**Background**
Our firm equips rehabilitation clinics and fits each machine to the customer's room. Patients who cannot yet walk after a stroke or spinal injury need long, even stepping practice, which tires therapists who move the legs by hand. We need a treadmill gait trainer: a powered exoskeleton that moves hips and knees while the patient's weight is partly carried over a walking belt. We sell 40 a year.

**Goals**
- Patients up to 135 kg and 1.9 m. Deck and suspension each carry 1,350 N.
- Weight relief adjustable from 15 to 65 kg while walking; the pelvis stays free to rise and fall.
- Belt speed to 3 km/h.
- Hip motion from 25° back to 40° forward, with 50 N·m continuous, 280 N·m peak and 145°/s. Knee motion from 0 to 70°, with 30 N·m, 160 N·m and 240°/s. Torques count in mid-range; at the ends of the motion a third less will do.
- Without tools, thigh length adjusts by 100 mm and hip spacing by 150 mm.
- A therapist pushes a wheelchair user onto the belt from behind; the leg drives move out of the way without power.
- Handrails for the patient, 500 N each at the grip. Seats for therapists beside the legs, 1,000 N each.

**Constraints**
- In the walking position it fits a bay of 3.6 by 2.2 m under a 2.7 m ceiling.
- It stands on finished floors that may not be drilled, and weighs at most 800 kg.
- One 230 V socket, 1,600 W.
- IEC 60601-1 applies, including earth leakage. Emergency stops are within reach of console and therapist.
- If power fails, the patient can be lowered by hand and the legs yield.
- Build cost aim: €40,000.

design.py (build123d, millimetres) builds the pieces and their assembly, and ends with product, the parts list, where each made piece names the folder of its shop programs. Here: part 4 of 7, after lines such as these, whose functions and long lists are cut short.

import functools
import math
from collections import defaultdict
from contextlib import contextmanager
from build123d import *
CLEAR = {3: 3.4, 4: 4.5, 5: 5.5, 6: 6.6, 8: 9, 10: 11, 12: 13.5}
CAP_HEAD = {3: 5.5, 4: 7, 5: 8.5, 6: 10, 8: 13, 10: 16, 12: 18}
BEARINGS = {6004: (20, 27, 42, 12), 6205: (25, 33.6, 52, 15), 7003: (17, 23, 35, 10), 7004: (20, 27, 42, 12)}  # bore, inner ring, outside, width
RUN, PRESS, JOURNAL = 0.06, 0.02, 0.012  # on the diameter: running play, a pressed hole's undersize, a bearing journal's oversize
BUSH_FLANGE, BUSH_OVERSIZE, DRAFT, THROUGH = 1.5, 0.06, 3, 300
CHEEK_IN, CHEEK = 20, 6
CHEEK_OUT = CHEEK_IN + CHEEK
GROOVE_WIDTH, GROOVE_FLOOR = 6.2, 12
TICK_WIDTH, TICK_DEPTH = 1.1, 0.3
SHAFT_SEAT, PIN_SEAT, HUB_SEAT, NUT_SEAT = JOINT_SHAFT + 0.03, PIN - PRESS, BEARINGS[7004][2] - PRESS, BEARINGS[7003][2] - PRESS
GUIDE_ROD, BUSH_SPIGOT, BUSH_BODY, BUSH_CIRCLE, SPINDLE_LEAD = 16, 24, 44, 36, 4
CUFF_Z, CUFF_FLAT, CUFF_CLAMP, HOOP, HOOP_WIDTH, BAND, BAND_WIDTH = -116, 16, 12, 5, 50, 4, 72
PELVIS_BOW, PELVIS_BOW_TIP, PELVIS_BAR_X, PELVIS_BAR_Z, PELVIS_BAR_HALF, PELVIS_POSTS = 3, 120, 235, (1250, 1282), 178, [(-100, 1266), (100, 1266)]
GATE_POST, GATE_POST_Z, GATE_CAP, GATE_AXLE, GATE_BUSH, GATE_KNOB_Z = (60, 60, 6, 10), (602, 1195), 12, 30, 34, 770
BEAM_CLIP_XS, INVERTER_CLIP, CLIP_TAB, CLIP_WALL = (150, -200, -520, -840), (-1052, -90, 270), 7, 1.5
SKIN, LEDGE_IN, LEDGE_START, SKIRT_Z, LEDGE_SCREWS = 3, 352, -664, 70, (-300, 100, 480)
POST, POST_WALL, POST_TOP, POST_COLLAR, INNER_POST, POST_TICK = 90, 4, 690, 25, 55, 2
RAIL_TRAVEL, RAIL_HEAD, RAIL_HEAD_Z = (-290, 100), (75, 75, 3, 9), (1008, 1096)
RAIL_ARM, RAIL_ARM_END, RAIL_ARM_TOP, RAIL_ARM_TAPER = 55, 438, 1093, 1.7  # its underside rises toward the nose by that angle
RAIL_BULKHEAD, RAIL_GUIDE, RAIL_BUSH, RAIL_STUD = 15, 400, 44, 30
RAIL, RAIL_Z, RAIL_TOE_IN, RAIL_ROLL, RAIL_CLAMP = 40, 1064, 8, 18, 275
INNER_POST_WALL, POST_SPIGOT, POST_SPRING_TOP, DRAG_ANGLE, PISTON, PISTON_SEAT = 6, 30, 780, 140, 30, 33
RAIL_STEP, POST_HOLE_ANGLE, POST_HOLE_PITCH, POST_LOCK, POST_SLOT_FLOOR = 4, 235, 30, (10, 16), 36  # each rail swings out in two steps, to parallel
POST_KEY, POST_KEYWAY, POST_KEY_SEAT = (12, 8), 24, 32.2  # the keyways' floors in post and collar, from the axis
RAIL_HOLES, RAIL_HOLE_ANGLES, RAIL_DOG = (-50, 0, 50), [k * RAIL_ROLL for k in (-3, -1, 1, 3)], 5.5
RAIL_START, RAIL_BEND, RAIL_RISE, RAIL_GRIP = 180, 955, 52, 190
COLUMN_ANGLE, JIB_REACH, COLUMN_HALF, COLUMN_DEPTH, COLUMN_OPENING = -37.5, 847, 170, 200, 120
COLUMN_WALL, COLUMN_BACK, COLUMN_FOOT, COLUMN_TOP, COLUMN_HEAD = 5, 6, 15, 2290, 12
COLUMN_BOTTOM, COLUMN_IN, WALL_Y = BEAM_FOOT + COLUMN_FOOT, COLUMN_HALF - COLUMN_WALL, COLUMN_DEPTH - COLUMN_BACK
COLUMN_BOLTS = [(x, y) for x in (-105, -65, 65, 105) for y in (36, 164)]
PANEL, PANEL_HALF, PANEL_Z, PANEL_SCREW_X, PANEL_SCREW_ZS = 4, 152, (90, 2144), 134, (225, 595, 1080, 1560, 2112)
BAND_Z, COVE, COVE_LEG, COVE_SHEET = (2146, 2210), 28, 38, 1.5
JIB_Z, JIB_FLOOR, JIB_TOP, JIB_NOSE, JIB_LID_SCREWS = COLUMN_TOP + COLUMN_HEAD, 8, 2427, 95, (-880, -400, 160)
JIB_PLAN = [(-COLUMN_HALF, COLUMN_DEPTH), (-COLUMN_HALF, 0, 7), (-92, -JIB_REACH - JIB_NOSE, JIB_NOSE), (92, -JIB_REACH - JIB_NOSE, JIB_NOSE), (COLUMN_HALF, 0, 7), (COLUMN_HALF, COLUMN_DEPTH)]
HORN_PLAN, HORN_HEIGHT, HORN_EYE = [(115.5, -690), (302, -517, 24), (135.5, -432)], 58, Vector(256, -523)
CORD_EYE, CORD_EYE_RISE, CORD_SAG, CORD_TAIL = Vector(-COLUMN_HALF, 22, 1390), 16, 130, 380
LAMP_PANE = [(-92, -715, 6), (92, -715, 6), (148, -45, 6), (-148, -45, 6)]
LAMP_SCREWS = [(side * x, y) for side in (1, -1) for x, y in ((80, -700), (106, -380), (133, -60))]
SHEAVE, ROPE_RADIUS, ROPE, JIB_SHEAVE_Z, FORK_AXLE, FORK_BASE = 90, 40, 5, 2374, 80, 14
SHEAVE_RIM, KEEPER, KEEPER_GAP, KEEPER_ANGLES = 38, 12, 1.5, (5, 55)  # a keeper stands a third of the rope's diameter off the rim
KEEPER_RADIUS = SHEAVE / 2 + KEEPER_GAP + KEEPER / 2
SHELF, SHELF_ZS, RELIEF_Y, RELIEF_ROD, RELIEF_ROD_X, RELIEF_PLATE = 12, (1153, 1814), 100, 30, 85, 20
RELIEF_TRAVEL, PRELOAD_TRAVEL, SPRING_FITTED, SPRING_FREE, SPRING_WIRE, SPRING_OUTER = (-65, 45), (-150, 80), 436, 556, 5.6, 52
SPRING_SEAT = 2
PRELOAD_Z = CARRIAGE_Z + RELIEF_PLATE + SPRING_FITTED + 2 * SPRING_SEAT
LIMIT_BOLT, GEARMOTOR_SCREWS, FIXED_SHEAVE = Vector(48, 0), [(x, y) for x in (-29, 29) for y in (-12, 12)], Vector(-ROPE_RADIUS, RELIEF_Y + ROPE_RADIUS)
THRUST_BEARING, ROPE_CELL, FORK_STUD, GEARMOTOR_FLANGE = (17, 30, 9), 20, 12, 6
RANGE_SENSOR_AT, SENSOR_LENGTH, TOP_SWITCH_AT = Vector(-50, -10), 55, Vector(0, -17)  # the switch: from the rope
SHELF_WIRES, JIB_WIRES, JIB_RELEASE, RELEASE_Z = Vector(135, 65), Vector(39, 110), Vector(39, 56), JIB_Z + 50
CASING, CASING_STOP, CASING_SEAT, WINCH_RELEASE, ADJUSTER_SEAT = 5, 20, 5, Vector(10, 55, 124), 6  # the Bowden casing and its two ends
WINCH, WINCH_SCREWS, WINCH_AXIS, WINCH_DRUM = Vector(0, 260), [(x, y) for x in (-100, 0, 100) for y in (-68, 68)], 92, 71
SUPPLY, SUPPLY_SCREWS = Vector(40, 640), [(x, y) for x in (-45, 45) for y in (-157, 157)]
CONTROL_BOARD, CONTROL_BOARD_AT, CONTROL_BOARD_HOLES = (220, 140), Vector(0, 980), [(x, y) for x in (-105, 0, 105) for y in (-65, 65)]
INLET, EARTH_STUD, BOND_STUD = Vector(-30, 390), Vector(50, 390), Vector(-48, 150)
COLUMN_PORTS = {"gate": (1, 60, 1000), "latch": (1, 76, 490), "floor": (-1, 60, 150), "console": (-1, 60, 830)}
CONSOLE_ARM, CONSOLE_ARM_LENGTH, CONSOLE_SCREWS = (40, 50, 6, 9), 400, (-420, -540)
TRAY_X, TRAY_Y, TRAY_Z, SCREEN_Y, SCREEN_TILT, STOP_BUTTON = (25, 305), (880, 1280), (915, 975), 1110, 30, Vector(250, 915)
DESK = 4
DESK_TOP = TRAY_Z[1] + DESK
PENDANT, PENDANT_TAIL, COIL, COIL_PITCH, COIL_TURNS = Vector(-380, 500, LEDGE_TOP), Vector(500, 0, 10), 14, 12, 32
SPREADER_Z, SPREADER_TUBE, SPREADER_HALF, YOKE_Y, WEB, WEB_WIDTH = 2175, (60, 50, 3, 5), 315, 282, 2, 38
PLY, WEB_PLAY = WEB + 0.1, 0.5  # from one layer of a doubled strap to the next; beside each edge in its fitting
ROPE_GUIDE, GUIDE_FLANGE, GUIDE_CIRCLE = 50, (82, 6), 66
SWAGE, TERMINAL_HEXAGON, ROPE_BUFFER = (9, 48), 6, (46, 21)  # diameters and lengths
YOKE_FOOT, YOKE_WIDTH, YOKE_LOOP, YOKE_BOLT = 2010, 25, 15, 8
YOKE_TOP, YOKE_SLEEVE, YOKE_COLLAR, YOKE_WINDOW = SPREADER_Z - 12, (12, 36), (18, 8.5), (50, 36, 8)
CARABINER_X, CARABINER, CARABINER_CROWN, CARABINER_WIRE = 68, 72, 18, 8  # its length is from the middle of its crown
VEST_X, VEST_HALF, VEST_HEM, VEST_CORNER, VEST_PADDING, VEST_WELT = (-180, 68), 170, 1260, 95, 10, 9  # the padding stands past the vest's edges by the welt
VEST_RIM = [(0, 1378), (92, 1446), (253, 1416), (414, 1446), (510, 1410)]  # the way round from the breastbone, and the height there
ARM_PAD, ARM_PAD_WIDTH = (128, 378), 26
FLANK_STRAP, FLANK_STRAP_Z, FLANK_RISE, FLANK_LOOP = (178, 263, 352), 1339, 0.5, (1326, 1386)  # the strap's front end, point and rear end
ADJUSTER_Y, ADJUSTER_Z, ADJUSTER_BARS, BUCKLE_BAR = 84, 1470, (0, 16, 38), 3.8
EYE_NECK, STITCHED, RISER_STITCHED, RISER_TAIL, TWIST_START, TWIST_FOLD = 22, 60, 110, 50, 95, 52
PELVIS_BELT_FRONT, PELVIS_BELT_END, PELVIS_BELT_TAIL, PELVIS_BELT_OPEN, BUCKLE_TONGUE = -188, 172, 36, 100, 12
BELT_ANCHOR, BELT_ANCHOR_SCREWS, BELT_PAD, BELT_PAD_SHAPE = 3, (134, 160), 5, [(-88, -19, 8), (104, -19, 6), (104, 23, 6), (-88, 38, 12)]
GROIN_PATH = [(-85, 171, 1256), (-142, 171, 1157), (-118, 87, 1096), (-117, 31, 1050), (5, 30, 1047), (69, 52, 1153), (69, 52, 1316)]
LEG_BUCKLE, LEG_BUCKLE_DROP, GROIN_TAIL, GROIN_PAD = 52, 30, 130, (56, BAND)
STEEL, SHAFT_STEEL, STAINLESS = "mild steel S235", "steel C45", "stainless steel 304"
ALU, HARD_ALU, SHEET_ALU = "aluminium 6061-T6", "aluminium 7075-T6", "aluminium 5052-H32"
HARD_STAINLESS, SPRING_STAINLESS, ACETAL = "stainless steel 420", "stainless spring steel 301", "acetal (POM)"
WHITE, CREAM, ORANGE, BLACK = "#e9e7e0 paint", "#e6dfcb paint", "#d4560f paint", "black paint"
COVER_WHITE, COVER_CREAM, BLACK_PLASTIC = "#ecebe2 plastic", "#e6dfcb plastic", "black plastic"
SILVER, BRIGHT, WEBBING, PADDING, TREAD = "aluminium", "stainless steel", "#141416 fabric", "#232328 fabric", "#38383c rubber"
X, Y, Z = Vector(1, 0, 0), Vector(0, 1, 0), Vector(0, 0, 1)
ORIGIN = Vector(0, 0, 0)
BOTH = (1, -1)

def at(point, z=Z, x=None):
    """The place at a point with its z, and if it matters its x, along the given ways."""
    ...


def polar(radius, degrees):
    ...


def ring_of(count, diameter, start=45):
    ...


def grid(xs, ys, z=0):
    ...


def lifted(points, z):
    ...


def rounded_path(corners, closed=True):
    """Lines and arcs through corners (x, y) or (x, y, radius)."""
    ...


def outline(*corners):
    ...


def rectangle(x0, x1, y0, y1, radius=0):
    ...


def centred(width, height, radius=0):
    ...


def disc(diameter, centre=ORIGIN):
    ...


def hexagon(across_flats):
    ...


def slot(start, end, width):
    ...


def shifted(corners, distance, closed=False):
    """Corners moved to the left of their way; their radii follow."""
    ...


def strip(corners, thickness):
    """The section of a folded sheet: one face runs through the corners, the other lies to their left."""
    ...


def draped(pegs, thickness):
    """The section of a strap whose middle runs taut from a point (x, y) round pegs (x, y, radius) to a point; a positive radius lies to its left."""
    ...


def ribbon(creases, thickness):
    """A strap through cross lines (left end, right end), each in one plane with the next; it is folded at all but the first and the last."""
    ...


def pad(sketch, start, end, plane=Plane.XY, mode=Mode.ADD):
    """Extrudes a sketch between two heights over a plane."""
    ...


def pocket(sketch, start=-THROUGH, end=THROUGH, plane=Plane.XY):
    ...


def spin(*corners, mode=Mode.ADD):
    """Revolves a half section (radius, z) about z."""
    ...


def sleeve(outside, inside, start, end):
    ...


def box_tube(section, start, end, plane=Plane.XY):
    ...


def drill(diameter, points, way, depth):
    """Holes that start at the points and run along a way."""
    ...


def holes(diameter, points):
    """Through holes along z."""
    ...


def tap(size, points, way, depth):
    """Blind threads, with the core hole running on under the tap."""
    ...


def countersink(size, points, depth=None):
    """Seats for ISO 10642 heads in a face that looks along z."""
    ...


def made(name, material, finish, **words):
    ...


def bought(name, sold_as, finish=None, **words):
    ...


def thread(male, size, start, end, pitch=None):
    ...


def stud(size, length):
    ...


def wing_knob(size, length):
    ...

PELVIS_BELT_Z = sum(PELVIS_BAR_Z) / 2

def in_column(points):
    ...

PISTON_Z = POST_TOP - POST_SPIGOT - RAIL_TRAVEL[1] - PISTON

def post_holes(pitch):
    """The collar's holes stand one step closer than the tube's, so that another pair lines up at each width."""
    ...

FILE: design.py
@made("Post collar", ALU, SILVER)
def make_post_collar():
    bore, spigot, middle = INNER_POST / 2 + 0.1, POST / 2 - POST_WALL - 0.1, Z * POST_COLLAR / 2
    with BuildPart() as p:
        spin((bore, -POST_SPIGOT), (spigot - 1, -POST_SPIGOT), (spigot, 1 - POST_SPIGOT), (spigot, 0), (POST / 2 + 1, 0), (POST / 2 + 1, POST_COLLAR - 1), (POST / 2, POST_COLLAR), (bore, POST_COLLAR))
        pocket(rectangle(0, POST_KEY_SEAT, -POST_KEY[0] / 2, POST_KEY[0] / 2))
        countersink(5, [at(middle + X * (POST / 2 + 1), X)], POST / 2)
        drill(6, [middle], polar(-1, DRAG_ANGLE), POST)
        for angle in post_holes(POST_HOLE_PITCH - RAIL_STEP):
            drill(POST_LOCK[0], [Z * -POST_SPIGOT / 2], polar(-1, angle), POST)
        swing = Y * polar(spigot, RAIL_STEP).Y
        pocket(slot(-swing, swing, GROOVE_WIDTH), POST_SLOT_FLOOR, POST, Plane(at(Z * -POST_SPIGOT / 2, polar(-1, DRAG_ANGLE), Z)))
    return p.part


@made("Post piston", ALU, SILVER)
def make_post_piston():
    with BuildPart() as p:
        sleeve(POST - 2 * POST_WALL - 0.5, INNER_POST + 0.1, 0, PISTON)
        chamfer(p.edges().filter_by(GeomType.CIRCLE).group_by(SortBy.RADIUS)[-1], 1)
        for way in (Y, -Y):
            drill(CLEAR[6], [Z * PISTON / 2], way, POST)
            drill(CAP_HEAD[6] + 1, [way * PISTON_SEAT + Z * PISTON / 2], way, POST)
    return p.part


@made("Inner post", STAINLESS, "#98a2b3 chrome")
def make_inner_post():
    with BuildPart() as p:
        sleeve(INNER_POST, INNER_POST - 2 * INNER_POST_WALL, PISTON_Z, RAIL_HEAD_Z[1])
        pocket(slot((0, PISTON_Z - 10), (0, RAIL_HEAD_Z[0]), POST_KEY[0] + RUN), -INNER_POST, -POST_KEYWAY, Plane.YZ)
        drill(6, [(0, -INNER_POST, PISTON_Z + PISTON / 2)], Y, 2 * INNER_POST)
        ticks = [Pos(0, z) * centred(24, POST_TICK) for z in range(POST_TOP + POST_COLLAR + 5, RAIL_HEAD_Z[0] - 10, 10)]
        pocket(Sketch(ticks), INNER_POST / 2 - TICK_DEPTH, INNER_POST, Plane.YZ)
    return p.part


@made("Rail head", STEEL, WHITE)
def make_rail_head():
    with BuildPart() as p:
        box_tube(RAIL_HEAD, *RAIL_HEAD_Z)
    return p.part


@made("Rail head cap", STEEL, WHITE)
def make_rail_head_cap():
    with BuildPart() as p:
        pad(centred(*RAIL_HEAD[:2], RAIL_HEAD[3]), 0, SKIN)
        holes(CLEAR[8], [ORIGIN])
    return p.part


@made("Rail head floor", STEEL, WHITE)
def make_rail_head_floor():
    with BuildPart() as p:
        pad(centred(*RAIL_HEAD[:2], RAIL_HEAD[3]), -SKIN, 0)
        holes(INNER_POST + 0.3, [ORIGIN])
    return p.part


RAIL_ARM_ROOT = RAIL_HEAD[0] / 2
UNDER_RAIL_ARM = Plane((RAIL_ARM_ROOT, 0, RAIL_HEAD_Z[0] + 1 - RAIL_Z), X.rotate(Axis.Y, -RAIL_ARM_TAPER), Z.rotate(Axis.Y, -RAIL_ARM_TAPER))


def rail_arm_plan(inset, root=RAIL_ARM_ROOT):
    half, nose = RAIL_ARM / 2 - inset, RAIL_ARM_END - inset
    return outline((root, -half), (nose, -half, half), (nose, half, half), (root, half))


@made("Rail arm", STEEL, WHITE)
def make_rail_arm():
    """Both flanks and the round nose are one rolled strip. Top and floor are welded in and ground flush."""
    with BuildPart() as p:
        pad(rail_arm_plan(0), RAIL_HEAD_Z[0] - RAIL_Z, RAIL_ARM_TOP - RAIL_Z)
        pocket(rail_arm_plan(SKIN))
        split(bisect_by=UNDER_RAIL_ARM)
        drill(RAIL_BUSH + 1, [X * RAIL_GUIDE], X, RAIL_ARM)
    return p.part


@made("Rail arm top", STEEL, WHITE)
def make_rail_arm_top():
    with BuildPart() as p:
        pad(rail_arm_plan(SKIN + 0.1), -SKIN, 0)
    return p.part


@made("Rail arm floor", STEEL, WHITE)
def make_rail_arm_floor():
    with BuildPart() as p:
        pad(Pos(-RAIL_ARM_ROOT, 0) * rail_arm_plan(SKIN + 0.1, RAIL_ARM_ROOT + 0.2), 0, SKIN)
        holes(CLEAR[8] + 1, [X * (RAIL_CLAMP - RAIL_ARM_ROOT)])
    return p.part


def rail_bulkhead(x):
    """Fills the arm's section at that distance from the post."""
    half, floor = RAIL_ARM / 2 - SKIN - 0.1, UNDER_RAIL_ARM.from_local_coords((x + RAIL_BULKHEAD / 2 - RAIL_ARM_ROOT, 0, SKIN + 0.1)).Z
    pad(rectangle(-half, half, floor, RAIL_ARM_TOP - SKIN - RAIL_Z, 2), -RAIL_BULKHEAD / 2, RAIL_BULKHEAD / 2)


@made("Rail clamp block", STEEL, WHITE)
def make_rail_clamp_block():
    with BuildPart() as p:
        rail_bulkhead(RAIL_CLAMP)
        holes(RAIL + 0.6, [ORIGIN])
        drill(8, [ORIGIN], -Y, RAIL_ARM)
    return p.part


@made("Rail guide block", STEEL, WHITE)
def make_rail_guide_block():
    with BuildPart() as p:
        rail_bulkhead(RAIL_GUIDE)
        holes(RAIL_BUSH, [ORIGIN])
    return p.part


@bought("Rail bush", "polymer plain sleeve bearing 40 x 44 x 30", BLACK_PLASTIC, material=ACETAL)
def make_rail_bush():
    with BuildPart() as p:
        sleeve(RAIL_BUSH + BUSH_OVERSIZE, RAIL + 0.3, 0, 30)
    return p.part


RAIL_TIP = X * RAIL_BEND + polar(RAIL_GRIP, RAIL_RISE)


@made("Handrail", STEEL, "#0c0c0e paint")
def make_handrail():
    with BuildPart() as p:
        sweep(Plane.YZ.offset(RAIL_START) * (disc(RAIL) - disc(RAIL - 6)).face(), rounded_path([(RAIL_START, 0), (RAIL_BEND, 0, 2 * RAIL), (RAIL_TIP.X, RAIL_TIP.Y)], closed=False))
        for angle in RAIL_HOLE_ANGLES:
            drill(RAIL_DOG + 0.3, [X * (RAIL_CLAMP + x) for x in RAIL_HOLES], -Y.rotate(Axis.X, angle), RAIL)
    return p.part


@bought("Rail knob", "three-wing knob with dog-point stud M8 x 33", BLACK_PLASTIC, material="steel", grams=45, threads=stud(8, RAIL_STUD))
def make_rail_knob():
    """Its point enters one of the rail's holes, which set the grip's reach and width; the stud's shoulder clamps the rail."""
    with BuildPart() as p:
        wing_knob(8, RAIL_STUD)
        pad(disc(RAIL_DOG), -RAIL_STUD - 3, -RAIL_STUD)
    return p.part


@bought("Rail end plug", "domed ribbed plug for round tube 40 x 3", BLACK_PLASTIC, material="LDPE")
def make_rail_end_plug():
    with BuildPart() as p:
        spin((0, -14), (RAIL / 2 - 3, -14), (RAIL / 2 - 3, 0), (RAIL / 2, 0), (RAIL / 2, 8, 7), (0, 8))
    return p.part


# ---------------------------------------------------------------- column and jib

HOIST = "rope winch 3000 N with DC motor 48 V 200 W, worm gearbox with brake (24 V, 0.4 A), encoder and hand release"
PRELOAD_DRIVE = "lead screw Tr16x4 with bronze nut on a planetary gear motor 48 V 30 W with encoder"
SPINDLE_BEARING = "thrust ball bearing 51103, 17 x 30 x 9"
PANEL_SCREWS = [(side * PANEL_SCREW_X, z) for side in BOTH for z in PANEL_SCREW_ZS]
JIB_SHEAVE_YS = (RELIEF_Y - 2 * ROPE_RADIUS, ROPE_RADIUS - JIB_REACH)
JIB_KEEPERS = [[polar(KEEPER_RADIUS, 90 + side * (angle - 90)) for angle in KEEPER_ANGLES] for side in BOTH]
RELIEF_RODS = grid((-RELIEF_ROD_X, RELIEF_ROD_X), [0])
CASING_CLIP = Vector(JIB_RELEASE.X + CASING / 2 + CLIP_TAB, -28, SHELF / 2)  # on each shelf's front edge
RIB_XS = [side * (CHEEK_IN + CHEEK / 2) for side in BOTH]
LAMP_AT, LAMP_HOLES = Vector(-380, 2385), (-230, 230)


def column_side(side):
    with BuildPart() as p:
        pad(strip([(side * COLUMN_OPENING, 0), (side * COLUMN_HALF, 0, 11), (side * COLUMN_HALF, COLUMN_DEPTH)], side * COLUMN_WALL), COLUMN_BOTTOM, COLUMN_TOP)
        drill(6, [(side * PANEL_SCREW_X, 0, z) for z in PANEL_SCREW_ZS], Y, COLUMN_WALL)
        drill(36, [(side * COLUMN_IN, y, z) for where, y, z in COLUMN_PORTS.values() if where == side], X * side, COLUMN_WALL)
        if side < 0:
            drill(6, [CORD_EYE], X, COLUMN_WALL)
    return p.part


@made("Column front side", STEEL, WHITE)
def make_column_front_side():
    return column_side(-1)


@made("Column gate side", STEEL, WHITE)
def make_column_gate_side():
    return column_side(1)


@made("Column back", STEEL, WHITE)
def make_column_back():
    with BuildPart() as p:
        pad(rectangle(-COLUMN_IN, COLUMN_IN, COLUMN_BOTTOM, COLUMN_TOP), -COLUMN_BACK, 0)
        pocket(Pos(INLET) * centred(48, 28, 3))
        holes(6, [WINCH + q for q in WINCH_SCREWS])
        holes(4, [SUPPLY + q for q in SUPPLY_SCREWS] + [EARTH_STUD, BOND_STUD])
        holes(3, [CONTROL_BOARD_AT + q for q in CONTROL_BOARD_HOLES] + [INLET + X * side * 31 for side in BOTH])
    return p.part


def column_plan():
    return outline((-COLUMN_HALF, 0, 11), (COLUMN_HALF, 0, 11), (COLUMN_HALF, COLUMN_DEPTH), (-COLUMN_HALF, COLUMN_DEPTH))


@made("Column foot", STEEL, WHITE)
def make_column_foot():
    with BuildPart() as p:
        pad(column_plan(), 0, COLUMN_FOOT)
        pocket(rectangle(-70, 70, 58, 142, 12))
        holes(CLEAR[12], COLUMN_BOLTS)
    return p.part


@made("Column head", STEEL, WHITE)
def make_column_head():
    with BuildPart() as p:
        pad(column_plan(), 0, COLUMN_HEAD)
        pocket(rectangle(-50, 50, 40, 140, 12))
        holes(10, COLUMN_BOLTS)
    return p.part


@made("Column brow", STEEL, WHITE)
def make_column_brow():
    with BuildPart() as p:
        pad(rectangle(-COLUMN_OPENING, COLUMN_OPENING, BAND_Z[0], COLUMN_TOP), -COLUMN_WALL, 0)
    return p.part


@made("Column band", SHEET_ALU, "#a9adb3 paint")
def make_column_band():
    with BuildPart() as p:
        pad(strip([(COLUMN_HALF, COLUMN_DEPTH), (COLUMN_HALF, 0, 3), (-COLUMN_HALF, 0, 3), (-COLUMN_HALF, COLUMN_DEPTH)], 1.5), *BAND_Z)
    return p.part


@made("Column panel", "acrylic", "#d9d9dd plastic")
def make_column_panel():
    with BuildPart() as p:
        pad(rectangle(-PANEL_HALF, PANEL_HALF, *PANEL_Z, 4), 0, PANEL)
        holes(12.5, PANEL_SCREWS)
    return p.part


@bought("Panel screw", "button screw M6 x 16 with captive finishing washer 18 x 2", BRIGHT, material="stainless steel", threads=stud(6, 14))
def make_panel_screw():
    with BuildPart() as p:
        spin((0, -14), (3, -14), (3, 0), (9, 0), (9, 1), (7, 2), (5.25, 2), (5.25, 2.6), (4, 4.3), (2.4, 5.3), (0, 5.3))
        pocket(hexagon(4), 3.3, 6)
    return p.part


@bought("Eye bolt", "eye bolt M6 x 8 with collar", BRIGHT, material="stainless steel", threads=stud(6, 8))
def make_eye_bolt():
    with BuildPart() as p:
        spin((0, -8), (3, -8), (3, 0), (7, 0), (5, 6), (0, 6))
        with Locations(at(Z * CORD_EYE_RISE, Y)):
            Torus(10.5, 2.5)
    return p.part


def shelf():
    pad(rectangle(-COLUMN_IN, COLUMN_IN, CASING_CLIP.Y, WALL_Y - RELIEF_Y), 0, SHELF)
    holes(CLEAR[10], RELIEF_RODS)
    tap(4, [CASING_CLIP], Y, 8)
    holes(12, [RANGE_SENSOR_AT])  # M12x1
    holes(30, [(-2 * ROPE_RADIUS, ROPE_RADIUS), SHELF_WIRES])


@made("Lower shelf", STEEL, WHITE)
def make_lower_shelf():
    with BuildPart() as p:
        shelf()
        holes(10, [LIMIT_BOLT])
    return p.part


@made("Upper shelf", STEEL, WHITE)
def make_upper_shelf():
    with BuildPart() as p:
        shelf()
        holes(18, [ORIGIN, Y * ROPE_RADIUS])
        holes(4, GEARMOTOR_SCREWS)
        holes(FORK_STUD, [FIXED_SHEAVE - Y * RELIEF_Y])  # M12x1
    return p.part


@made("Relief rod", SHAFT_STEEL, "chrome")
def make_relief_rod():
    length = SHELF_ZS[1] - SHELF_ZS[0] - SHELF
    with BuildPart() as p:
        pad(disc(RELIEF_ROD), 0, length)
        tap(10, [ORIGIN], Z, 20)
        tap(10, [Z * length], -Z, 20)
    return p.part


def spring_plate():
    pad(centred(228, 58, 12), 0, RELIEF_PLATE)
    holes(GATE_BUSH, RELIEF_RODS)


@made("Relief carriage", ALU, SILVER)
def make_relief_carriage():
    with BuildPart() as p:
        spring_plate()
        holes(CLEAR[10], [LIMIT_BOLT])
        holes(CLEAR[FORK_STUD], [ORIGIN])
        drill(20, [ORIGIN], Z, FORK_STUD + 1)
    return p.part


@made("Preload plate", ALU, SILVER)
def make_preload_plate():
    with BuildPart() as p:
        spring_plate()
        holes(BUSH_SPIGOT, [ORIGIN])
    return p.part


@bought("Relief bush", "polymer flanged plain bearing 30 x 34 x 20", "dark grey plastic", material=ACETAL)
def make_relief_bush():
    """Its flange is the spring's seat."""
    with BuildPart() as p:
        sleeve(GATE_BUSH + BUSH_OVERSIZE, RELIEF_ROD + RUN, -RELIEF_PLATE, 0)
        sleeve(SPRING_OUTER, RELIEF_ROD + RUN, 0, SPRING_SEAT)
    return p.part


@made("Relief spring", "spring steel", "blackened steel")
def make_relief_spring():
    with BuildPart() as p:
        sleeve(SPRING_OUTER, SPRING_OUTER - 2 * SPRING_WIRE, 0, SPRING_FITTED)
    return p.part


@bought("Preload motor", PRELOAD_DRIVE, BLACK, material="steel", grams=750)
def make_preload_motor():
    with BuildPart() as p:
        pad(centred(72, 44, 8), 0, GEARMOTOR_FLANGE)
        spin((0, 0), (21, 0), (21, 55), (18, 55), (18, 125), (0, 125))
        drill(GUIDE_ROD + RUN, [ORIGIN], Z, 40)
        holes(CLEAR[4], GEARMOTOR_SCREWS)
    return p.part


@bought("Preload spindle", PRELOAD_DRIVE, "steel", material="steel", threads=[thread(True, THRUST_BEARING[0], Z * (-SHELF - THRUST_BEARING[2]), Z * (-SHELF - THRUST_BEARING[2] - 4.9), 1)])
def make_preload_spindle():
    with BuildPart() as p:
        pad(disc(GUIDE_ROD), PRELOAD_Z + PRELOAD_TRAVEL[0] - 10 - SHELF_ZS[1] - SHELF, 39.9)
        pad(disc(THRUST_BEARING[0]), -SHELF - THRUST_BEARING[2] - 4.9, -1)
    return p.part


@bought("Preload nut", PRELOAD_DRIVE, "bronze", material="bronze")
def make_preload_nut():
    with BuildPart() as p:
        sleeve(BUSH_SPIGOT + 2 * PRESS, GUIDE_ROD + 0.1, 0, RELIEF_PLATE)
        sleeve(38, GUIDE_ROD + 0.1, RELIEF_PLATE, RELIEF_PLATE + 10)
    return p.part


@bought("Thrust housing washer", SPINDLE_BEARING, "steel", material="steel", grams=12)
def make_thrust_housing_washer():
    bore, outside, height = THRUST_BEARING
    with BuildPart() as p:
        sleeve(outside, bore + 1, -height / 2, 0)
    return p.part


@bought("Thrust shaft washer", SPINDLE_BEARING, "steel", material="steel", grams=13)
def make_thrust_shaft_washer():
    bore, outside, height = THRUST_BEARING
    with BuildPart() as p:
        sleeve(outside, bore, -height, -height / 2)
    return p.part


@bought("Rope load cell", "in-line load cell 20 kN with amplifier, 5 V, studs M12x1 and M12", BRIGHT, material="steel", grams=160,
        threads=[thread(True, FORK_STUD, ORIGIN, Z * -11, 1), thread(True, FORK_STUD, Z * ROPE_CELL, Z * (ROPE_CELL + 19))])
def make_rope_load_cell():
    with BuildPart() as p:
        pad(disc(32), 0, ROPE_CELL)
        pad(disc(FORK_STUD), -11, ROPE_CELL + 19)
    return p.part


def barrel_sensor():
    """Its face is at the origin."""
    with BuildPart() as p:
        spin((0, 0), (6, 0), (6, SENSOR_LENGTH - 8), (4, SENSOR_LENGTH), (0, SENSOR_LENGTH))
    return p.part


@bought("Range sensor", "optical distance sensor M12x1, 5 to 300 mm, 5 V, analogue output", "nickel", material="brass", grams=25, threads=[thread(True, 12, ORIGIN, Z * 45, 1)])
def make_range_sensor():
    """One reads the relief carriage and one the preload plate, so that neither needs homing."""
    return barrel_sensor()


@bought("Top switch", "inductive limit switch M12x1, flush, range 4 mm, 24 V, PNP, normally closed", "nickel", material="brass", grams=25, threads=[thread(True, 12, ORIGIN, Z * 45, 1)])
def make_top_switch():
    """Stops the winch raising when the plate of the spreader's buffer comes under it."""
    return barrel_sensor()


@made("Sheave", ACETAL, "white plastic")
def make_sheave():
    seat, rim, root, floor = (HUB_SEAT - PRESS) / 2, SHEAVE / 2, ROPE_RADIUS - ROPE / 2, -BEARINGS[6004][3]
    with BuildPart() as p:
        half, hub = SHEAVE_RIM / 2, 26  # the rim fills the room between the cheeks, so that the rope finds no slot beside it
        spin((18, -15), (hub, -15), (hub, -half), (rim, -half), (rim, -3), (root, -3, 3), (root, 3, 3), (rim, 3), (rim, half), (hub, half), (hub, 15),
             (seat + 0.5, 15), (seat, 14.5), (seat, floor), (18, floor))
    return p.part


@made("Sheave fork", ALU, SILVER)
def make_sheave_fork():
    with BuildPart() as p:
        pad(outline((-18, -FORK_AXLE), (18, -FORK_AXLE), (18, KEEPER_RADIUS + 11, 18), (-18, KEEPER_RADIUS + 11, 18)), -CHEEK_OUT, CHEEK_OUT)
        pocket(rectangle(FORK_BASE - FORK_AXLE, FORK_AXLE, -CHEEK_IN, CHEEK_IN, 7), plane=Plane.YZ)
        holes(SHAFT_SEAT, [ORIGIN])
        holes(CLEAR[6], ring_of(2, 2 * KEEPER_RADIUS, 90))
        drill(FORK_STUD, [Y * -FORK_AXLE], Y, FORK_BASE)
    return p.part


@bought("Winch", HOIST, "dark grey paint", material="aluminium", grams=6500, threads=[thread(False, 6, WINCH_RELEASE, WINCH_RELEASE - Y * 20)])
def make_winch():
    with BuildPart() as p:
        pad(centred(230, 160, 8), 0, 10)
        pad(rectangle(-45, 35, -55, 55, 12), 8, WINCH_AXIS + 52)
        pad(disc(78, (0, WINCH_AXIS)), 35, 115, Plane.YZ)
        drill(25 + RUN, [(-45, 0, WINCH_AXIS)], X, 60)
        drill(6, [WINCH_RELEASE], -Y, 20)
        holes(CLEAR[6], WINCH_SCREWS)
    return p.part


@bought("Winch drum", HOIST, "zinc steel", material="steel", grams=1500)
def make_winch_drum():
    middle = -2 * ROPE_RADIUS
    with BuildPart() as p:
        for diameter, start, end in ((25, middle, 14.9), (WINCH_DRUM, middle - 28, middle + 28), (104, middle - 32, middle - 28), (104, middle + 28, middle + 32)):
            pad(disc(diameter, (0, WINCH_AXIS)), start, end, Plane.YZ)
    return p.part


@bought("Bowden adjuster", "Bowden cable adjuster M6 x 22 with a socket for 5 mm casing", "nickel", material="brass", threads=stud(6, 22))
def make_bowden_adjuster():
    with BuildPart() as p:
        pad(disc(6), -22, 0)
        pad(hexagon(8), 0, 14)
        pocket(disc(CASING + 0.2), ADJUSTER_SEAT, 14)
        holes(2.5, [ORIGIN])
    return p.part


@bought("Power supply", "medical power supply 230 V to 48 V 1000 W, with regeneration clamp at 51 V", SILVER, material="aluminium", grams=1950)
def make_power_supply():
    with BuildPart() as p:
        pad(centred(127, 330, 3), 0, 2)
        pad(centred(127, 295, 2), 0, 41)
        holes(CLEAR[4], SUPPLY_SCREWS)
    return p.part


@bought("Mains inlet", "IEC 60320 C14 inlet 230 V 10 A with two-pole switch, fuses and filter", BLACK_PLASTIC, material="PBT-GF30 V0", grams=70)
def make_mains_inlet():
    with BuildPart() as p:
        pad(centred(72, 34, 4), 0, 3)
        pad(centred(47.4, 27.4, 3), -32, 0)
        pocket(rectangle(-22, 3, -9, 9, 2), -14, 3)
        pad(rectangle(8, 21, -10, 10, 1), 0, 7)
        holes(CLEAR[3], grid((-31, 31), [0]))
    return p.part


@made("Jib floor", STEEL, WHITE)
def make_jib_floor():
    with BuildPart() as p:
        pad(outline(*JIB_PLAN), 0, JIB_FLOOR)
        pad(outline((90, HORN_PLAN[0][1]), *HORN_PLAN, (90, HORN_PLAN[2][1])), 0, JIB_FLOOR)
        pocket(outline(*((x, y, 10) for x, y, _ in shifted(LAMP_PANE, 26, closed=True))))
        pocket(rectangle(-16, 16, 40, 80, 8))
        holes(CLEAR[10], COLUMN_BOLTS)
        holes(6, LAMP_SCREWS)
        holes(ROPE_GUIDE, [Y * -JIB_REACH])
        holes(4, [q - Y * JIB_REACH for q in ring_of(4, GUIDE_CIRCLE, 0)])
        holes(CASING_STOP, [HORN_EYE])  # M20x1.5
        holes(14, [JIB_WIRES, JIB_RELEASE])
    return p.part


JIB_OUTWARD = Z.cross(Vector(JIB_PLAN[3][:2]) - X * COLUMN_HALF).normalized()
HORN_PORT = Vector(COLUMN_HALF, 0, RELEASE_Z) + JIB_OUTWARD.cross(Z) * 515 - JIB_OUTWARD * SKIN


@made("Jib wall", STEEL, WHITE)
def make_jib_wall():
    with BuildPart() as p:
        pad(strip(JIB_PLAN, SKIN), JIB_Z + JIB_FLOOR, JIB_TOP)
        drill(12, [HORN_PORT], JIB_OUTWARD, SKIN)  # for the release cord's casing
    return p.part


@made("Jib back", STEEL, WHITE)
def make_jib_back():
    with BuildPart() as p:
        pad(rectangle(SKIN - COLUMN_HALF, COLUMN_HALF - SKIN, JIB_Z + JIB_FLOOR, JIB_TOP), 0, SKIN)
    return p.part


@made("Jib rib", STEEL, WHITE)
def make_jib_rib():
    with BuildPart() as p:
        pad(rectangle(-JIB_REACH - 60, COLUMN_DEPTH - 15, JIB_Z + JIB_FLOOR, JIB_TOP), -CHEEK / 2, CHEEK / 2)
        holes(SHAFT_SEAT, grid(JIB_SHEAVE_YS, [JIB_SHEAVE_Z]))
        holes(CLEAR[6], [q + (y, JIB_SHEAVE_Z) for y, keepers in zip(JIB_SHEAVE_YS, JIB_KEEPERS) for q in keepers])
        holes(4, [LAMP_AT + X * x for x in LAMP_HOLES])
        tap(4, grid(JIB_LID_SCREWS, [JIB_TOP]), -Y, 9)
    return p.part


@made("Jib lid", STEEL, WHITE)
def make_jib_lid():
    with BuildPart() as p:
        pad(outline(*JIB_PLAN), 0, SKIN)
        holes(CLEAR[4], grid(RIB_XS, JIB_LID_SCREWS))
    return p.part


@made("Jib cove", STEEL, WHITE)
def make_jib_cove():
    """Blends the column's face into the underside of the jib."""
    half = COLUMN_HALF - 11
    with BuildPart() as p:
        pad(strip([(0, -COVE_LEG), (0, 0, COVE), (-COVE_LEG, 0)], COVE_SHEET), -half, half, Plane.YZ)
    return p.part


@made("Horn wall", STEEL, WHITE)
def make_horn_wall():
    with BuildPart() as p:
        pad(strip(HORN_PLAN, 2), 0, HORN_HEIGHT)
    return p.part


@made("Horn lid", STEEL, WHITE)
def make_horn_lid():
    with BuildPart() as p:
        pad(outline(*HORN_PLAN), 0, 2)
    return p.part


@made("Casing stop", ALU, BLACK)
def make_casing_stop():
    """Screwed into the horn with a pin spanner. The release's Bowden casing butts on the floor of its socket, and only the core passes."""
    major, socket = CASING_STOP / 2, CASING / 2 + 0.1
    with BuildPart() as p:
        spin((1.25, -3), (16, -3, 2), (16, 0), (major - 1.2, 0), (major - 1.2, 3), (major, 3), (major, 14), (major - 1, 15), (socket, 15), (socket, CASING_SEAT), (1.25, CASING_SEAT))
        holes(3, ring_of(2, 24, 0))
    return p.part


@made("Rope guide", ACETAL, BLACK_PLASTIC)
def make_rope_guide():
    """Screwed under the jib. The terminal's barrel enters its throat; the rope's buffer lands on its face, behind which the top switch is sunk."""
    seat, rim, flange = ROPE_GUIDE / 2 - 0.4, GUIDE_FLANGE[0] / 2, GUIDE_FLANGE[1]
    with BuildPart() as p:
        spin((7, -1), (7, -JIB_FLOOR), (seat - 0.5, -JIB_FLOOR), (seat, 0.5 - JIB_FLOOR), (seat, 0), (rim, 0), (rim, flange, 2), (27, flange), (26, flange - 2), (9, flange - 2))
        holes(12, [TOP_SWITCH_AT])  # M12x1
        countersink(4, lifted(ring_of(4, GUIDE_CIRCLE, 0), flange))
    return p.part


@made("Lamp pane", "acrylic", "#f6e3c0 plastic")
def make_lamp_pane():
    with BuildPart() as p:
        pad(outline(*LAMP_PANE), -PANEL, 0)
        holes(8.5, LAMP_SCREWS)
    return p.part


@bought("LED bar", "LED light bar 24 V 8 W, warm white, 480 long", "white plastic", material="aluminium", grams=150)
def make_led_bar():
    with BuildPart() as p:
        pad(centred(480, 20, 3), 0, 2)
        pad(centred(436, 20, 3), 0, 12)
        holes(CLEAR[4], grid(LAMP_HOLES, [0]))
    return p.part


# ---------------------------------------------------------------- console and pendant

STAND_PATH = [(TRAY_X[0] + 10, DESK_TOP), (TRAY_X[0] + 50, DESK_TOP, 8)]
SCREEN_SLOPE = X.rotate(Axis.Y, -SCREEN_TILT)
SCREEN = at(Vector(STAND_PATH[1][0], SCREEN_Y, STAND_PATH[1][1]) + SCREEN_SLOPE * 135, Z.rotate(Axis.Y, -SCREEN_TILT))
VESA_100 = grid((-50, 50), (-50, 50))
STAND_SCREWS = grid([TRAY_X[0] + 22], (SCREEN_Y - 50, SCREEN_Y, SCREEN_Y + 50))


@made("Console arm", STEEL, CREAM)
def make_console_arm():
    with BuildPart() as p:
        box_tube(CONSOLE_ARM, -COLUMN_HALF - CONSOLE_ARM_LENGTH, -COLUMN_HALF, Plane.YZ)
        drill(6, grid(CONSOLE_SCREWS, [0]), Z, CONSOLE_ARM[1])
    return p.part

@made("Console tray", STEEL, WHITE)
def make_console_tray():
    (near, far), (low, high) = TRAY_Y, TRAY_Z
    with BuildPart() as p:
        pad(strip([(near, high), (near, low, 7), (far, low, 7), (far, high)], SKIN), *TRAY_X, Plane.YZ)
        drill(CLEAR[6], in_column(grid(CONSOLE_SCREWS, [RELIEF_Y], low)), Z, SKIN)
    return p.part


@made("Console desk", STEEL, WHITE)
def make_console_desk():
    with BuildPart() as p:
        pad(rectangle(*TRAY_X, *TRAY_Y), 0, DESK)
        holes(4, STAND_SCREWS)
        holes(22.3, [STOP_BUTTON])  # IEC 60947-5-1 panel hole
    return p.part


@made("Screen stand", STEEL, WHITE)
def make_screen_stand():
    top = SCREEN.position + SCREEN_SLOPE * 70
    with BuildPart() as p:
        pad(strip([*STAND_PATH, (top.X, top.Z)], 4), -SCREEN_Y - 70, -SCREEN_Y + 70, Plane.XZ)
        drill(CLEAR[4], [(SCREEN * Pos(q)).position for q in VESA_100], Plane(SCREEN).z_dir, 4)
        drill(CLEAR[4], lifted(STAND_SCREWS, DESK_TOP), Z, 4)
    return p.part


@bought("Panel computer", "15 inch medical panel computer 24 V 40 W, VESA 100", "#d8d8d4 plastic", material="PC-ABS V0", grams=2600, threads=[thread(False, 4, q, q + Z * 8) for q in VESA_100])
def make_panel_computer():
    with BuildPart() as p:
        pad(centred(250, 330, 12), 0, 34)
        pocket(centred(214, 290, 2), 32.5, 34)
        drill(4, VESA_100, Z, 8)
    return p.part


@bought("Stop button", "emergency stop button 22 mm, two opening contacts 24 V 6 A", "red plastic", material="PA6", grams=45, threads=[thread(True, 22, ORIGIN, Z * -12, 1)])
def make_stop_button():
    with BuildPart() as p:
        spin((0, -32), (10, -32), (10, -12), (11, -12), (11, 0), (15, 0), (15, 10), (10, 12), (10, 18), (20, 20), (20, 31, 7), (0, 31))
    return p.part


@bought("Pendant", "hand control 24 V with up, down and halt keys, an emergency stop with two opening contacts, and coiled cord", "#dedbd2 plastic", material="ABS", grams=130)
def make_pendant():
    with BuildPart() as p:
        pad(outline((-75, -30, 16), (75, -21, 14), (75, 21, 14), (-75, 30, 16)), 0, 24)
        fillet(p.edges().filter_by(Plane.XY), 6)
        for key in grid((-52, -30, -8), (-11, 11)):
            pad(disc(14, key), 24, 25)
        for diameter, start, end in ((14, 24, 28), (26, 28, 34)):
            pad(disc(diameter, X * 22), start, end)
        start, length = Vector(90, 0, PENDANT_TAIL.Z), COIL_PITCH * COIL_TURNS
        coil = Edge.make_helix(COIL_PITCH, length, COIL / 2, start, X)
        sweep((coil ^ 0) * disc(CONTROL_CABLE), coil, is_frenet=True)
        for ends in ((74, start.X + 4), (start.X + length - 4, PENDANT_TAIL.X)):
            pad(disc(COIL + 6, (0, start.Z)), *ends, Plane.YZ)
    return p.part


# ---------------------------------------------------------------- spreader and harness

BAR_TURN, WIRE_TURN = 1.5 * WEB, (CARABINER_WIRE + WEB) / 2 + 0.05  # the radii of a strap's middle round a buckle's bar and round a carabiner
CROWN_RISE = math.sqrt((CARABINER_CROWN - CARABINER_WIRE / 2) ** 2 - (YOKE_LOOP / 2) ** 2) + CARABINER_WIRE / 2  # from the middle of a crown to where its sling turns


def yoke_windows():
    return [Pos(0, side * YOKE_Y) * centred(*YOKE_WINDOW) for side in BOTH]


@made("Spreader bar", STEEL, BLACK)
def make_spreader_bar():
    with BuildPart() as p:
        box_tube(SPREADER_TUBE, -SPREADER_HALF, SPREADER_HALF, Plane.XZ)
        holes(CLEAR[10], [ORIGIN])
        for window in yoke_windows():
            pocket(window, -SPREADER_TUBE[1], 0)
        drill(YOKE_BOLT + 0.2, grid([-SPREADER_TUBE[0]], (-YOKE_Y, YOKE_Y), YOKE_TOP - SPREADER_Z), X, 2 * SPREADER_TUBE[0])
    return p.part


@made("Sling liner", "PA12", BLACK_PLASTIC)
def make_sling_liner():
    """Covers the edge of a window in the spreader, in case a swaying sling reaches it."""
    width, length, radius = YOKE_WINDOW
    with BuildPart() as p:
        pad(centred(width + 6, length + 6, radius + 3), -2, 0)
        pad(centred(width - 0.4, length - 0.4, radius), 0, SPREADER_TUBE[2])
        pocket(centred(width - 2.8, length - 2.8, radius - 1.2))
        fillet(p.faces().sort_by(Axis.Z)[0].inner_wires()[0].edges(), 2.5)
    return p.part


@bought("Spreader plug", "ribbed plug for tube 60 x 50 x 3", BLACK_PLASTIC, material="LDPE", grams=14)
def make_spreader_plug():
    width, height, wall, radius = SPREADER_TUBE
    with BuildPart() as p:
        pad(centred(width, height, radius), 0, 5)
        fillet(p.faces().sort_by(Axis.Z)[-1].edges(), 3)
        pad(centred(width - 2 * wall, height - 2 * wall, radius - wall), -12, 0)
        pocket(centred(width - 4 * wall, height - 4 * wall), -12, 0)
    return p.part


@bought("Rope terminal", "swaged rope terminal for 5 mm rope, barrel 48 long, stud M10 x 65", BRIGHT, material="stainless steel", threads=stud(10, 65))
def make_rope_terminal():
    barrel, top = SWAGE[0] / 2, TERMINAL_HEXAGON + SWAGE[1]
    with BuildPart() as p:
        spin((0, -65), (5, -65), (5, 0), (barrel, 0), (barrel, top - 4), (ROPE / 2 + 0.5, top), (0, top))
        pad(hexagon(16), 0, TERMINAL_HEXAGON)
    return p.part


@bought("Rope buffer", "cellular polyurethane ring buffer 46 x 21 with a bonded steel striker plate, 60 J in 13 mm", "black rubber", material="rubber", grams=40)
def make_rope_buffer():
    """Stops the spreader if the relief springs snatch it up unloaded. Its plate is what the top switch senses."""
    diameter, height = ROPE_BUFFER
    with BuildPart() as p:
        spin((9.5, 0), (diameter / 2, 0), (diameter / 2, height), (5.5, height), (5.5, height - 2), (9.5, height - 2))
    return p.part


@made("Yoke strap", "fabric", WEBBING)
def make_yoke_strap():
    """An endless sewn sling, taut from the sleeve on the spreader's bolt to a carabiner."""
    top, low, turn = YOKE_TOP, YOKE_FOOT, WIRE_TURN
    hip, inner = low + 32, CARABINER_X - YOKE_LOOP / 2
    lap = hip + 15 + STITCHED
    way = [(turn, hip + 15), (turn + 40, lap + 2, -40), (0, top, (YOKE_SLEEVE[0] + WEB) / 2 + 0.05), (0, low, turn), (turn - 10, hip - 4, 10), (turn - PLY + 10, hip + 8, -10), (turn - PLY, lap)]
    with BuildPart() as p:
        pad(draped(way, WEB), 0, 2 * CARABINER_X, Plane.YZ)
        pad(outline((0.2, top + 10), (0.2, top - 3), (inner, low + 3), (inner, low - 10), (inner + YOKE_LOOP, low - 10), (inner + YOKE_LOOP, low + 6),
                    (YOKE_LOOP, top + 1), (YOKE_LOOP, top + 10)), -10, 10, Plane.XZ, Mode.INTERSECT)
    return p.part


@made("Yoke bridge", "fabric", WEBBING)
def make_yoke_bridge():
    low, half = YOKE_FOOT + 30, CARABINER_X - 2
    with BuildPart() as p:
        pad(outline((-half, low), (half, low), (half - 10, low + YOKE_WIDTH), (10 - half, low + YOKE_WIDTH)), WIRE_TURN + WEB / 2, WIRE_TURN + 1.5 * WEB, Plane.XZ)
    return p.part


@bought("Carabiner", "screw-gate carabiner 22 kN, with a flat base for webbing", "chrome", material="aluminium")
def make_carabiner():
    base, crown = WEB_WIDTH / 2 + 14, polar(CARABINER_CROWN, 12)
    apex = crown.Y + crown.X * (CARABINER + crown.Y) / (base - crown.X)
    with BuildPart() as p:
        path = rounded_path([(0, apex, CARABINER_CROWN), (-base, -CARABINER, 11), (base, -CARABINER, 11)])
        sweep((path ^ 0) * disc(CARABINER_WIRE), path)
        pad(disc(CARABINER_WIRE + 4), 16, 42, Plane(at(crown, Vector(base, -CARABINER) - crown)))
        for side in BOTH:  # shoulders keep the riser on the base, so that it can't load the gate
            pad(disc(CARABINER_WIRE + 4, (-CARABINER, 0)), side * (WEB_WIDTH / 2 + WEB_PLAY), side * (WEB_WIDTH / 2 + WEB_PLAY + 2), Plane.YZ)
    return p.part


def strap_eye(root, turn, lap, neck=EYE_NECK):
    """The section of a strap that comes up the y axis from a root, passes round a bar at the origin, and lies back on itself for a lap."""
    return draped([(0, -root), (-8, -neck, 8), (0, 0, -turn), (PLY + 8, -neck, 8), (PLY, -neck - lap)], WEB)


def riser_ends(rear, side):
    """The adjuster's lowest bar, and the middle of the carabiner's crown."""
    way, low, high = X if rear else -X, Vector(0, side * ADJUSTER_Y, ADJUSTER_Z), Vector(0, side * YOKE_Y, YOKE_FOOT)
    return low + X * VEST_X[rear] + way * WEB / 2, high + way * CARABINER_X - (high - low).normalized() * CROWN_RISE


def riser(rear):
    """Its tail is drawn through the adjuster; after a quarter twist it ends in a sewn loop round the carabiner."""
    foot, crown = riser_ends(rear, 1)
    top, half, twist_end = (crown - foot).length - CARABINER, WEB_WIDTH / 2, TWIST_START + 5 * TWIST_FOLD
    # The twist is a row of slanting folds, each of which meets the next beyond the strap's edge.
    zigzag = [polar(1.3 * half * (-1) ** k, 45 * (k // 2)) + Z * (TWIST_START + k * TWIST_FOLD) for k in range(6)]
    folds = [[(a + b) / 2 + (b - a) * side * half / math.hypot(b.X - a.X, b.Y - a.Y) for side in BOTH][::(-1) ** k] for k, (a, b) in enumerate(zip(zigzag, zigzag[1:]))]
    with BuildPart() as p:
        pad(Pos(0, ADJUSTER_BARS[1]) * Rot(0, 0, 180) * strap_eye(TWIST_START - ADJUSTER_BARS[1], BAR_TURN, RISER_TAIL), -half, half, Plane.YZ)
        add(ribbon([grid((-half, half), [0], TWIST_START), *folds, grid([0], (-half, half), twist_end)], WEB))
        pad(Pos(0, top) * strap_eye(top - twist_end, WIRE_TURN, RISER_STITCHED), -half, half, Plane.XZ)
    return p.part


@made("Front riser", "fabric", WEBBING)
def make_front_riser():
    return riser(False)


@made("Rear riser", "fabric", WEBBING)
def make_rear_riser():
    return riser(True)


@bought("Riser adjuster", "steel locking adjuster for 38 mm webbing, 15 kN", BRIGHT, material="steel")
def make_riser_adjuster():
    """The vest hangs on its lowest bar; the riser passes round the next, and the top one jams the riser's tail under load."""
    half, (low, middle, high), jam = WEB_WIDTH / 2 + WEB_PLAY, ADJUSTER_BARS, -PLY - (WEB + BUCKLE_BAR) / 2
    with BuildPart() as p:
        for side in BOTH:
            pad(outline((4, low - 4, 3), (3, high + 4, 3), (jam - 4, high + 4, 3), (-4, low - 4, 3)), side * half, side * (half + 4), Plane.YZ)
        for bar in ((0, low), (0, middle), (jam, high)):
            pad(disc(BUCKLE_BAR, bar), -half, half, Plane.YZ)
    return p.part


@made("Vest tab", "fabric", WEBBING)
def make_vest_tab():
    """A loop round an adjuster's or buckle's bar, both layers box-stitched to the vest."""
    lap = STITCHED + 14
    with BuildPart() as p:
        pad(strap_eye(EYE_NECK + lap, BAR_TURN, lap), -WEB_WIDTH / 2, WEB_WIDTH / 2, Plane.XZ)
    return p.part


def vest_plan(start, end):
    """The right half of the vest's outer face, from front to back, between two distances from the middle."""
    front, rear = VEST_X
    return [(front, start), (front, VEST_HALF, VEST_CORNER), (rear, VEST_HALF, VEST_CORNER), (rear, end)]


VEST_GIRTH = rounded_path(vest_plan(0, 0), closed=False)


def on_vest(way, height, out=0):
    """A point so far round from the breastbone, and so far off the vest's outer face."""
    share = min(max(way / VEST_GIRTH.length, 0), 1)
    onward = VEST_GIRTH.tangent_at(share)
    return VEST_GIRTH.position_at(share) + onward * (way - share * VEST_GIRTH.length) + Z.cross(onward) * out + Z * height


def vest_rim(way):
    """The height of the upper edge: it rises to each riser, and is scooped out under the arms, at the breastbone and at the spine."""
    (start, low), (end, high) = next((pair for pair in zip(VEST_RIM, VEST_RIM[1:]) if way <= pair[1][0]), VEST_RIM[-2:])
    return low + (high - low) * math.sin(math.pi / 2 * (way - start) / (end - start)) ** 2


def vest_panel(inner, outer, ways, lower, upper):
    """Cloth that lies on the vest's right half between two distances from its face. Its edges are cut square, at heights that follow the way round."""
    with BuildPart(mode=Mode.PRIVATE) as panel:
        pad(strip(shifted(vest_plan(0.5, 0), inner), outer - inner), VEST_HEM - 20, ADJUSTER_Z)
        for way, side in zip(ways, BOTH):
            if 0 < way < VEST_GIRTH.length:
                split(bisect_by=Plane(on_vest(way, 0), z_dir=VEST_GIRTH.tangent_at(way / VEST_GIRTH.length) * side))
        for edge, beyond in ((lower, VEST_HEM - 40), (upper, ADJUSTER_Z + 20)):
            steps = [ways[0] - 2 + (ways[1] - ways[0] + 4) * k / 36 for k in range(37)]
            sections = [[on_vest(way, z, out) for z, out in ((edge(way), inner - 1), (edge(way), outer + 1), (beyond, outer + 1), (beyond, inner - 1))] for way in steps]
            add(Solid.make_loft([Wire.make_polygon(corners) for corners in sections]), mode=Mode.SUBTRACT)
    return panel.part


@made("Harness vest", "fabric", WEBBING)
def make_harness_vest():
    """Open at the front, where its edges part or overlap as the girth straps are set."""
    with BuildPart() as p:
        add(vest_panel(-BAND, 0, (0, VEST_GIRTH.length), lambda way: VEST_HEM, vest_rim))
        mirror(about=Plane.XZ)
    return p.part


@made("Vest padding", "fabric", PADDING)
def make_vest_padding():
    """Knitted spacer fabric, laminated to the vest."""
    with BuildPart() as p:
        add(vest_panel(-BAND - VEST_PADDING, -BAND, (0, VEST_GIRTH.length), lambda way: VEST_HEM - VEST_WELT, lambda way: vest_rim(way) + VEST_WELT))
        mirror(about=Plane.XZ)
    return p.part


@made("Underarm pad", "fabric", PADDING)
def make_underarm_pad():
    with BuildPart() as p:
        add(vest_panel(0, BELT_PAD, ARM_PAD, lambda way: vest_rim(way) - ARM_PAD_WIDTH, lambda way: vest_rim(way) + VEST_WELT / 2))
    return p.part


def flank_strap(side):
    """A chevron that leads the leg strap's pull toward both risers."""
    def lower(way):
        return FLANK_STRAP_Z + FLANK_RISE * (math.hypot(way - FLANK_STRAP[1], 10) - 10)

    with BuildPart() as p:
        add(vest_panel(0, WEB, FLANK_STRAP[::2], lower, lambda way: lower(way) + YOKE_WIDTH))
        if side < 0:
            mirror(about=Plane.XZ, mode=Mode.REPLACE)
    return p.part


@made("Flank strap", "fabric", WEBBING)
def make_flank_strap():
    return flank_strap(1)


@made("Left flank strap", "fabric", WEBBING)
def make_left_flank_strap():
    return flank_strap(-1)


@made("Flank loop", "fabric", WEBBING)
def make_flank_loop():
    """Sewn over the chevron's point; the therapist steadies the patient by it."""
    low, high = FLANK_LOOP
    with BuildPart() as p:
        pad(strip([(0, low), (0, low + 6, 4), (7, low + 13, 4), (7, high - 16, 4), (0, high - 9, 4), (0, high)], -WEB), -WEB_WIDTH / 2, WEB_WIDTH / 2, Plane.YZ)
    return p.part


@bought("Vest buckle", "side-release buckle for 30 mm webbing, shut", BLACK_PLASTIC, material=ACETAL, grams=18)
def make_vest_buckle():
    with BuildPart() as p:
        pad(centred(62, 38, 6), 0, 10)
        chamfer(p.faces().sort_by(Axis.Z)[-1].edges(), 2)
        holes(18, grid([0], (-22, 22)))
        for side in BOTH:
            pocket(Pos(side * 22.5, 0) * centred(4, 30))
    return p.part


@made("Buckle strap", "fabric", WEBBING)
def make_buckle_strap():
    """Looped round the buckle's bar, and sewn to the vest."""
    with BuildPart() as p:
        pad(strip([(40, WEB), (23.9, WEB, 2), (23.9, 13.2, 2), (31, 13.2, 2), (42, 0, 4), (72, 0)], WEB), -14, 14, Plane.XZ)
    return p.part


@made("Girth strap", "fabric", WEBBING)
def make_girth_strap():
    """Sewn to the vest's side; its tail is drawn through the buckle to set the girth."""
    flank, lying = (VEST_HALF - VEST_CORNER, -VEST_CORNER), VEST_CORNER + WEB / 2
    way = [tuple(Vector(flank) + polar(lying + 0.3, 16))[:2], (*flank, lying), (25.9, 4, -BAR_TURN), (25.9, 11.2, -BAR_TURN), (31, 10.2, -4), (*flank, -lying - PLY), (150, -16)]
    with BuildPart() as p:
        pad(draped(way, WEB), -14, 14, Plane.XZ)
    return p.part


GROIN_POINTS = [Vector(q) for q in GROIN_PATH]
GROIN_WAY = (GROIN_POINTS[1] - GROIN_POINTS[0]).normalized()
LEG_BUCKLE_BARS = [GROIN_POINTS[0] + GROIN_WAY * (LEG_BUCKLE_DROP + reach) for reach in (0, LEG_BUCKLE)]


def mirrored(q, side):
    return Vector(q.X, side * q.Y, q.Z)


def groin_creases(width, lift=0):
    """Where straight webbing folds on the right strap's way from its buckle to the vest's back; lift: toward the patient."""
    points, normal = [LEG_BUCKLE_BARS[1] + GROIN_WAY * 13, *GROIN_POINTS[1:]], Y
    lines = [(points[0] - normal * lift, GROIN_WAY.cross(normal))]
    for before, corner, beyond in zip(points, points[1:], points[2:]):
        coming, going = (corner - before).normalized(), (beyond - corner).normalized()
        crease = normal.cross(X if beyond is points[-1] else going - coming)
        crease /= crease.cross(coming).dot(normal)
        onward = crease.cross(going).normalized()
        lines.append((corner - (normal + onward) * lift / (1 + normal.dot(onward)), crease))
        normal = onward
    lines.append((points[-1] - normal * lift, going.cross(normal)))
    return [[middle - across_it * side * width / 2 for side in BOTH] for middle, across_it in lines]


def groin_strap(side):
    """Sewn to the vest's back, passed between the legs, and drawn tight through its buckle at the hip."""
    with BuildPart() as p:
        add(ribbon(groin_creases(WEB_WIDTH), WEB))
        pad(strap_eye(13, BAR_TURN, GROIN_TAIL, 12), -WEB_WIDTH / 2, WEB_WIDTH / 2, Plane(LEG_BUCKLE_BARS[1], Y, GROIN_WAY.cross(Y)))
        if side < 0:
            mirror(about=Plane.XZ, mode=Mode.REPLACE)
    return p.part


def groin_pad(side):
    width, thickness = GROIN_PAD
    _, _, *creases, _ = groin_creases(width, (WEB + thickness) / 2)
    for tip, inner in ((0, 1), (-1, -2)):
        creases[tip] = [a + (b - a) / 4 for a, b in zip(creases[tip], creases[inner])]
    with BuildPart() as p:
        add(ribbon(creases, thickness))
        if side < 0:
            mirror(about=Plane.XZ, mode=Mode.REPLACE)
    return p.part


@made("Groin strap", "fabric", WEBBING)
def make_groin_strap():
    return groin_strap(1)


@made("Left groin strap", "fabric", WEBBING)
def make_left_groin_strap():
    return groin_strap(-1)


@made("Groin pad", "fabric", WEBBING)
def make_groin_pad():
    return groin_pad(1)


@made("Left groin pad", "fabric", WEBBING)
def make_left_groin_pad():
    return groin_pad(-1)


@bought("Leg buckle", "adjustable side-release buckle for 38 mm webbing, 2.5 kN, shut", BLACK_PLASTIC, material=ACETAL, grams=28)
def make_leg_buckle():
    half = WEB_WIDTH / 2 + 1
    with BuildPart() as p:
        pad(rectangle(-4, LEG_BUCKLE + 4, -half - 4, half + 4, 3), -5, 5)
        holes(18, grid([LEG_BUCKLE / 2], (-half - 7, half + 7)))
        for x in (0, LEG_BUCKLE):
            pocket(Pos(x, 0) * centred(11, 2 * half))
            pad(disc(BUCKLE_BAR, (x, 0)), -half, half, Plane.XZ)
    return p.part


PELVIS_BUCKLE = "side-release buckle for 38 mm webbing, adjustable on both sides, 2.5 kN"


@made("Pelvis belt", "fabric", WEBBING)
def make_pelvis_belt():
    """One half: bolted to an arm of the bow, and drawn tight through the buckle, so that the pelvis is held back against its cushion."""
    front, flank, radius, bar = PELVIS_BELT_FRONT, PELVIS_BAR_HALF + WEB / 2, VEST_CORNER, LEG_BUCKLE / 2
    way = [(PELVIS_BELT_END, flank), (front + radius, flank - radius, radius), (front + 8, bar + EYE_NECK, 8), (front, bar, -BAR_TURN),
           (front - PLY - 8, bar + EYE_NECK, 8), (front - PLY, bar + EYE_NECK + PELVIS_BELT_TAIL)]
    with BuildPart() as p:
        pad(draped(way, WEB), -WEB_WIDTH / 2, WEB_WIDTH / 2)
        drill(CLEAR[6], grid(BELT_ANCHOR_SCREWS, [PELVIS_BAR_HALF - 1]), Y, 2 * WEB)
    return p.part


@made("Pelvis belt pad", "fabric", WEBBING)
def make_pelvis_belt_pad():
    with BuildPart() as p:
        pad(outline(*BELT_PAD_SHAPE), -BELT_PAD / 2, BELT_PAD / 2)
    return p.part


@made("Belt anchor", STAINLESS, BLACK)
def make_belt_anchor():
    """Its two bolts pass through the belt, and squeeze it against the bow."""
    with BuildPart() as p:
        pad(rectangle(PELVIS_BOW_TIP + 2, PELVIS_BELT_END, *(z - PELVIS_BELT_Z for z in PELVIS_BAR_Z), 6), 0, BELT_ANCHOR)
        holes(CLEAR[6], grid(BELT_ANCHOR_SCREWS, [0]))
    return p.part


def pelvis_buckle_half(reach):
    """From the belt's bar to the face where the halves meet. A lip jams the belt on the bar."""
    half = WEB_WIDTH / 2 + WEB_PLAY
    pad(outline((-4, -half - 4, 3), (reach, -half - 4), (reach, half + 4), (-4, half + 4, 3)), -5, 5)
    pocket(rectangle(-5, 1, -half, half))
    pocket(disc(BUCKLE_BAR + 2 * WEB), -half, half, Plane.XZ)
    pad(disc(BUCKLE_BAR), -half, half, Plane.XZ)


@bought("Pelvis buckle", PELVIS_BUCKLE, BLACK_PLASTIC, material=ACETAL, grams=16)
def make_pelvis_buckle():
    with BuildPart() as p:
        pelvis_buckle_half(LEG_BUCKLE - BUCKLE_TONGUE)
        holes(18, grid([LEG_BUCKLE / 2], (-27, 27)))
    return p.part


@bought("Pelvis buckle tongue", PELVIS_BUCKLE, BLACK_PLASTIC, material=ACETAL, grams=12)
def make_pelvis_buckle_tongue():
    with BuildPart() as p:
        pelvis_buckle_half(BUCKLE_TONGUE)
    return p.part


# ---------------------------------------------------------------- fitting: copies, bodies, joins and their order

COPIES, BODIES = defaultdict(list), defaultdict(list, frame=[])
JOINS, JOINTS, STOPS, LOOPS, COUPLES, DRIVES, SPRINGS, CORDS, TOOLS, HARNESSES = ([] for _ in range(10))
ORDER = []
BENCHES, PLACES = [ORDER], [("frame", Location())]
SIDE_VIEW = Location(Plane.XZ)
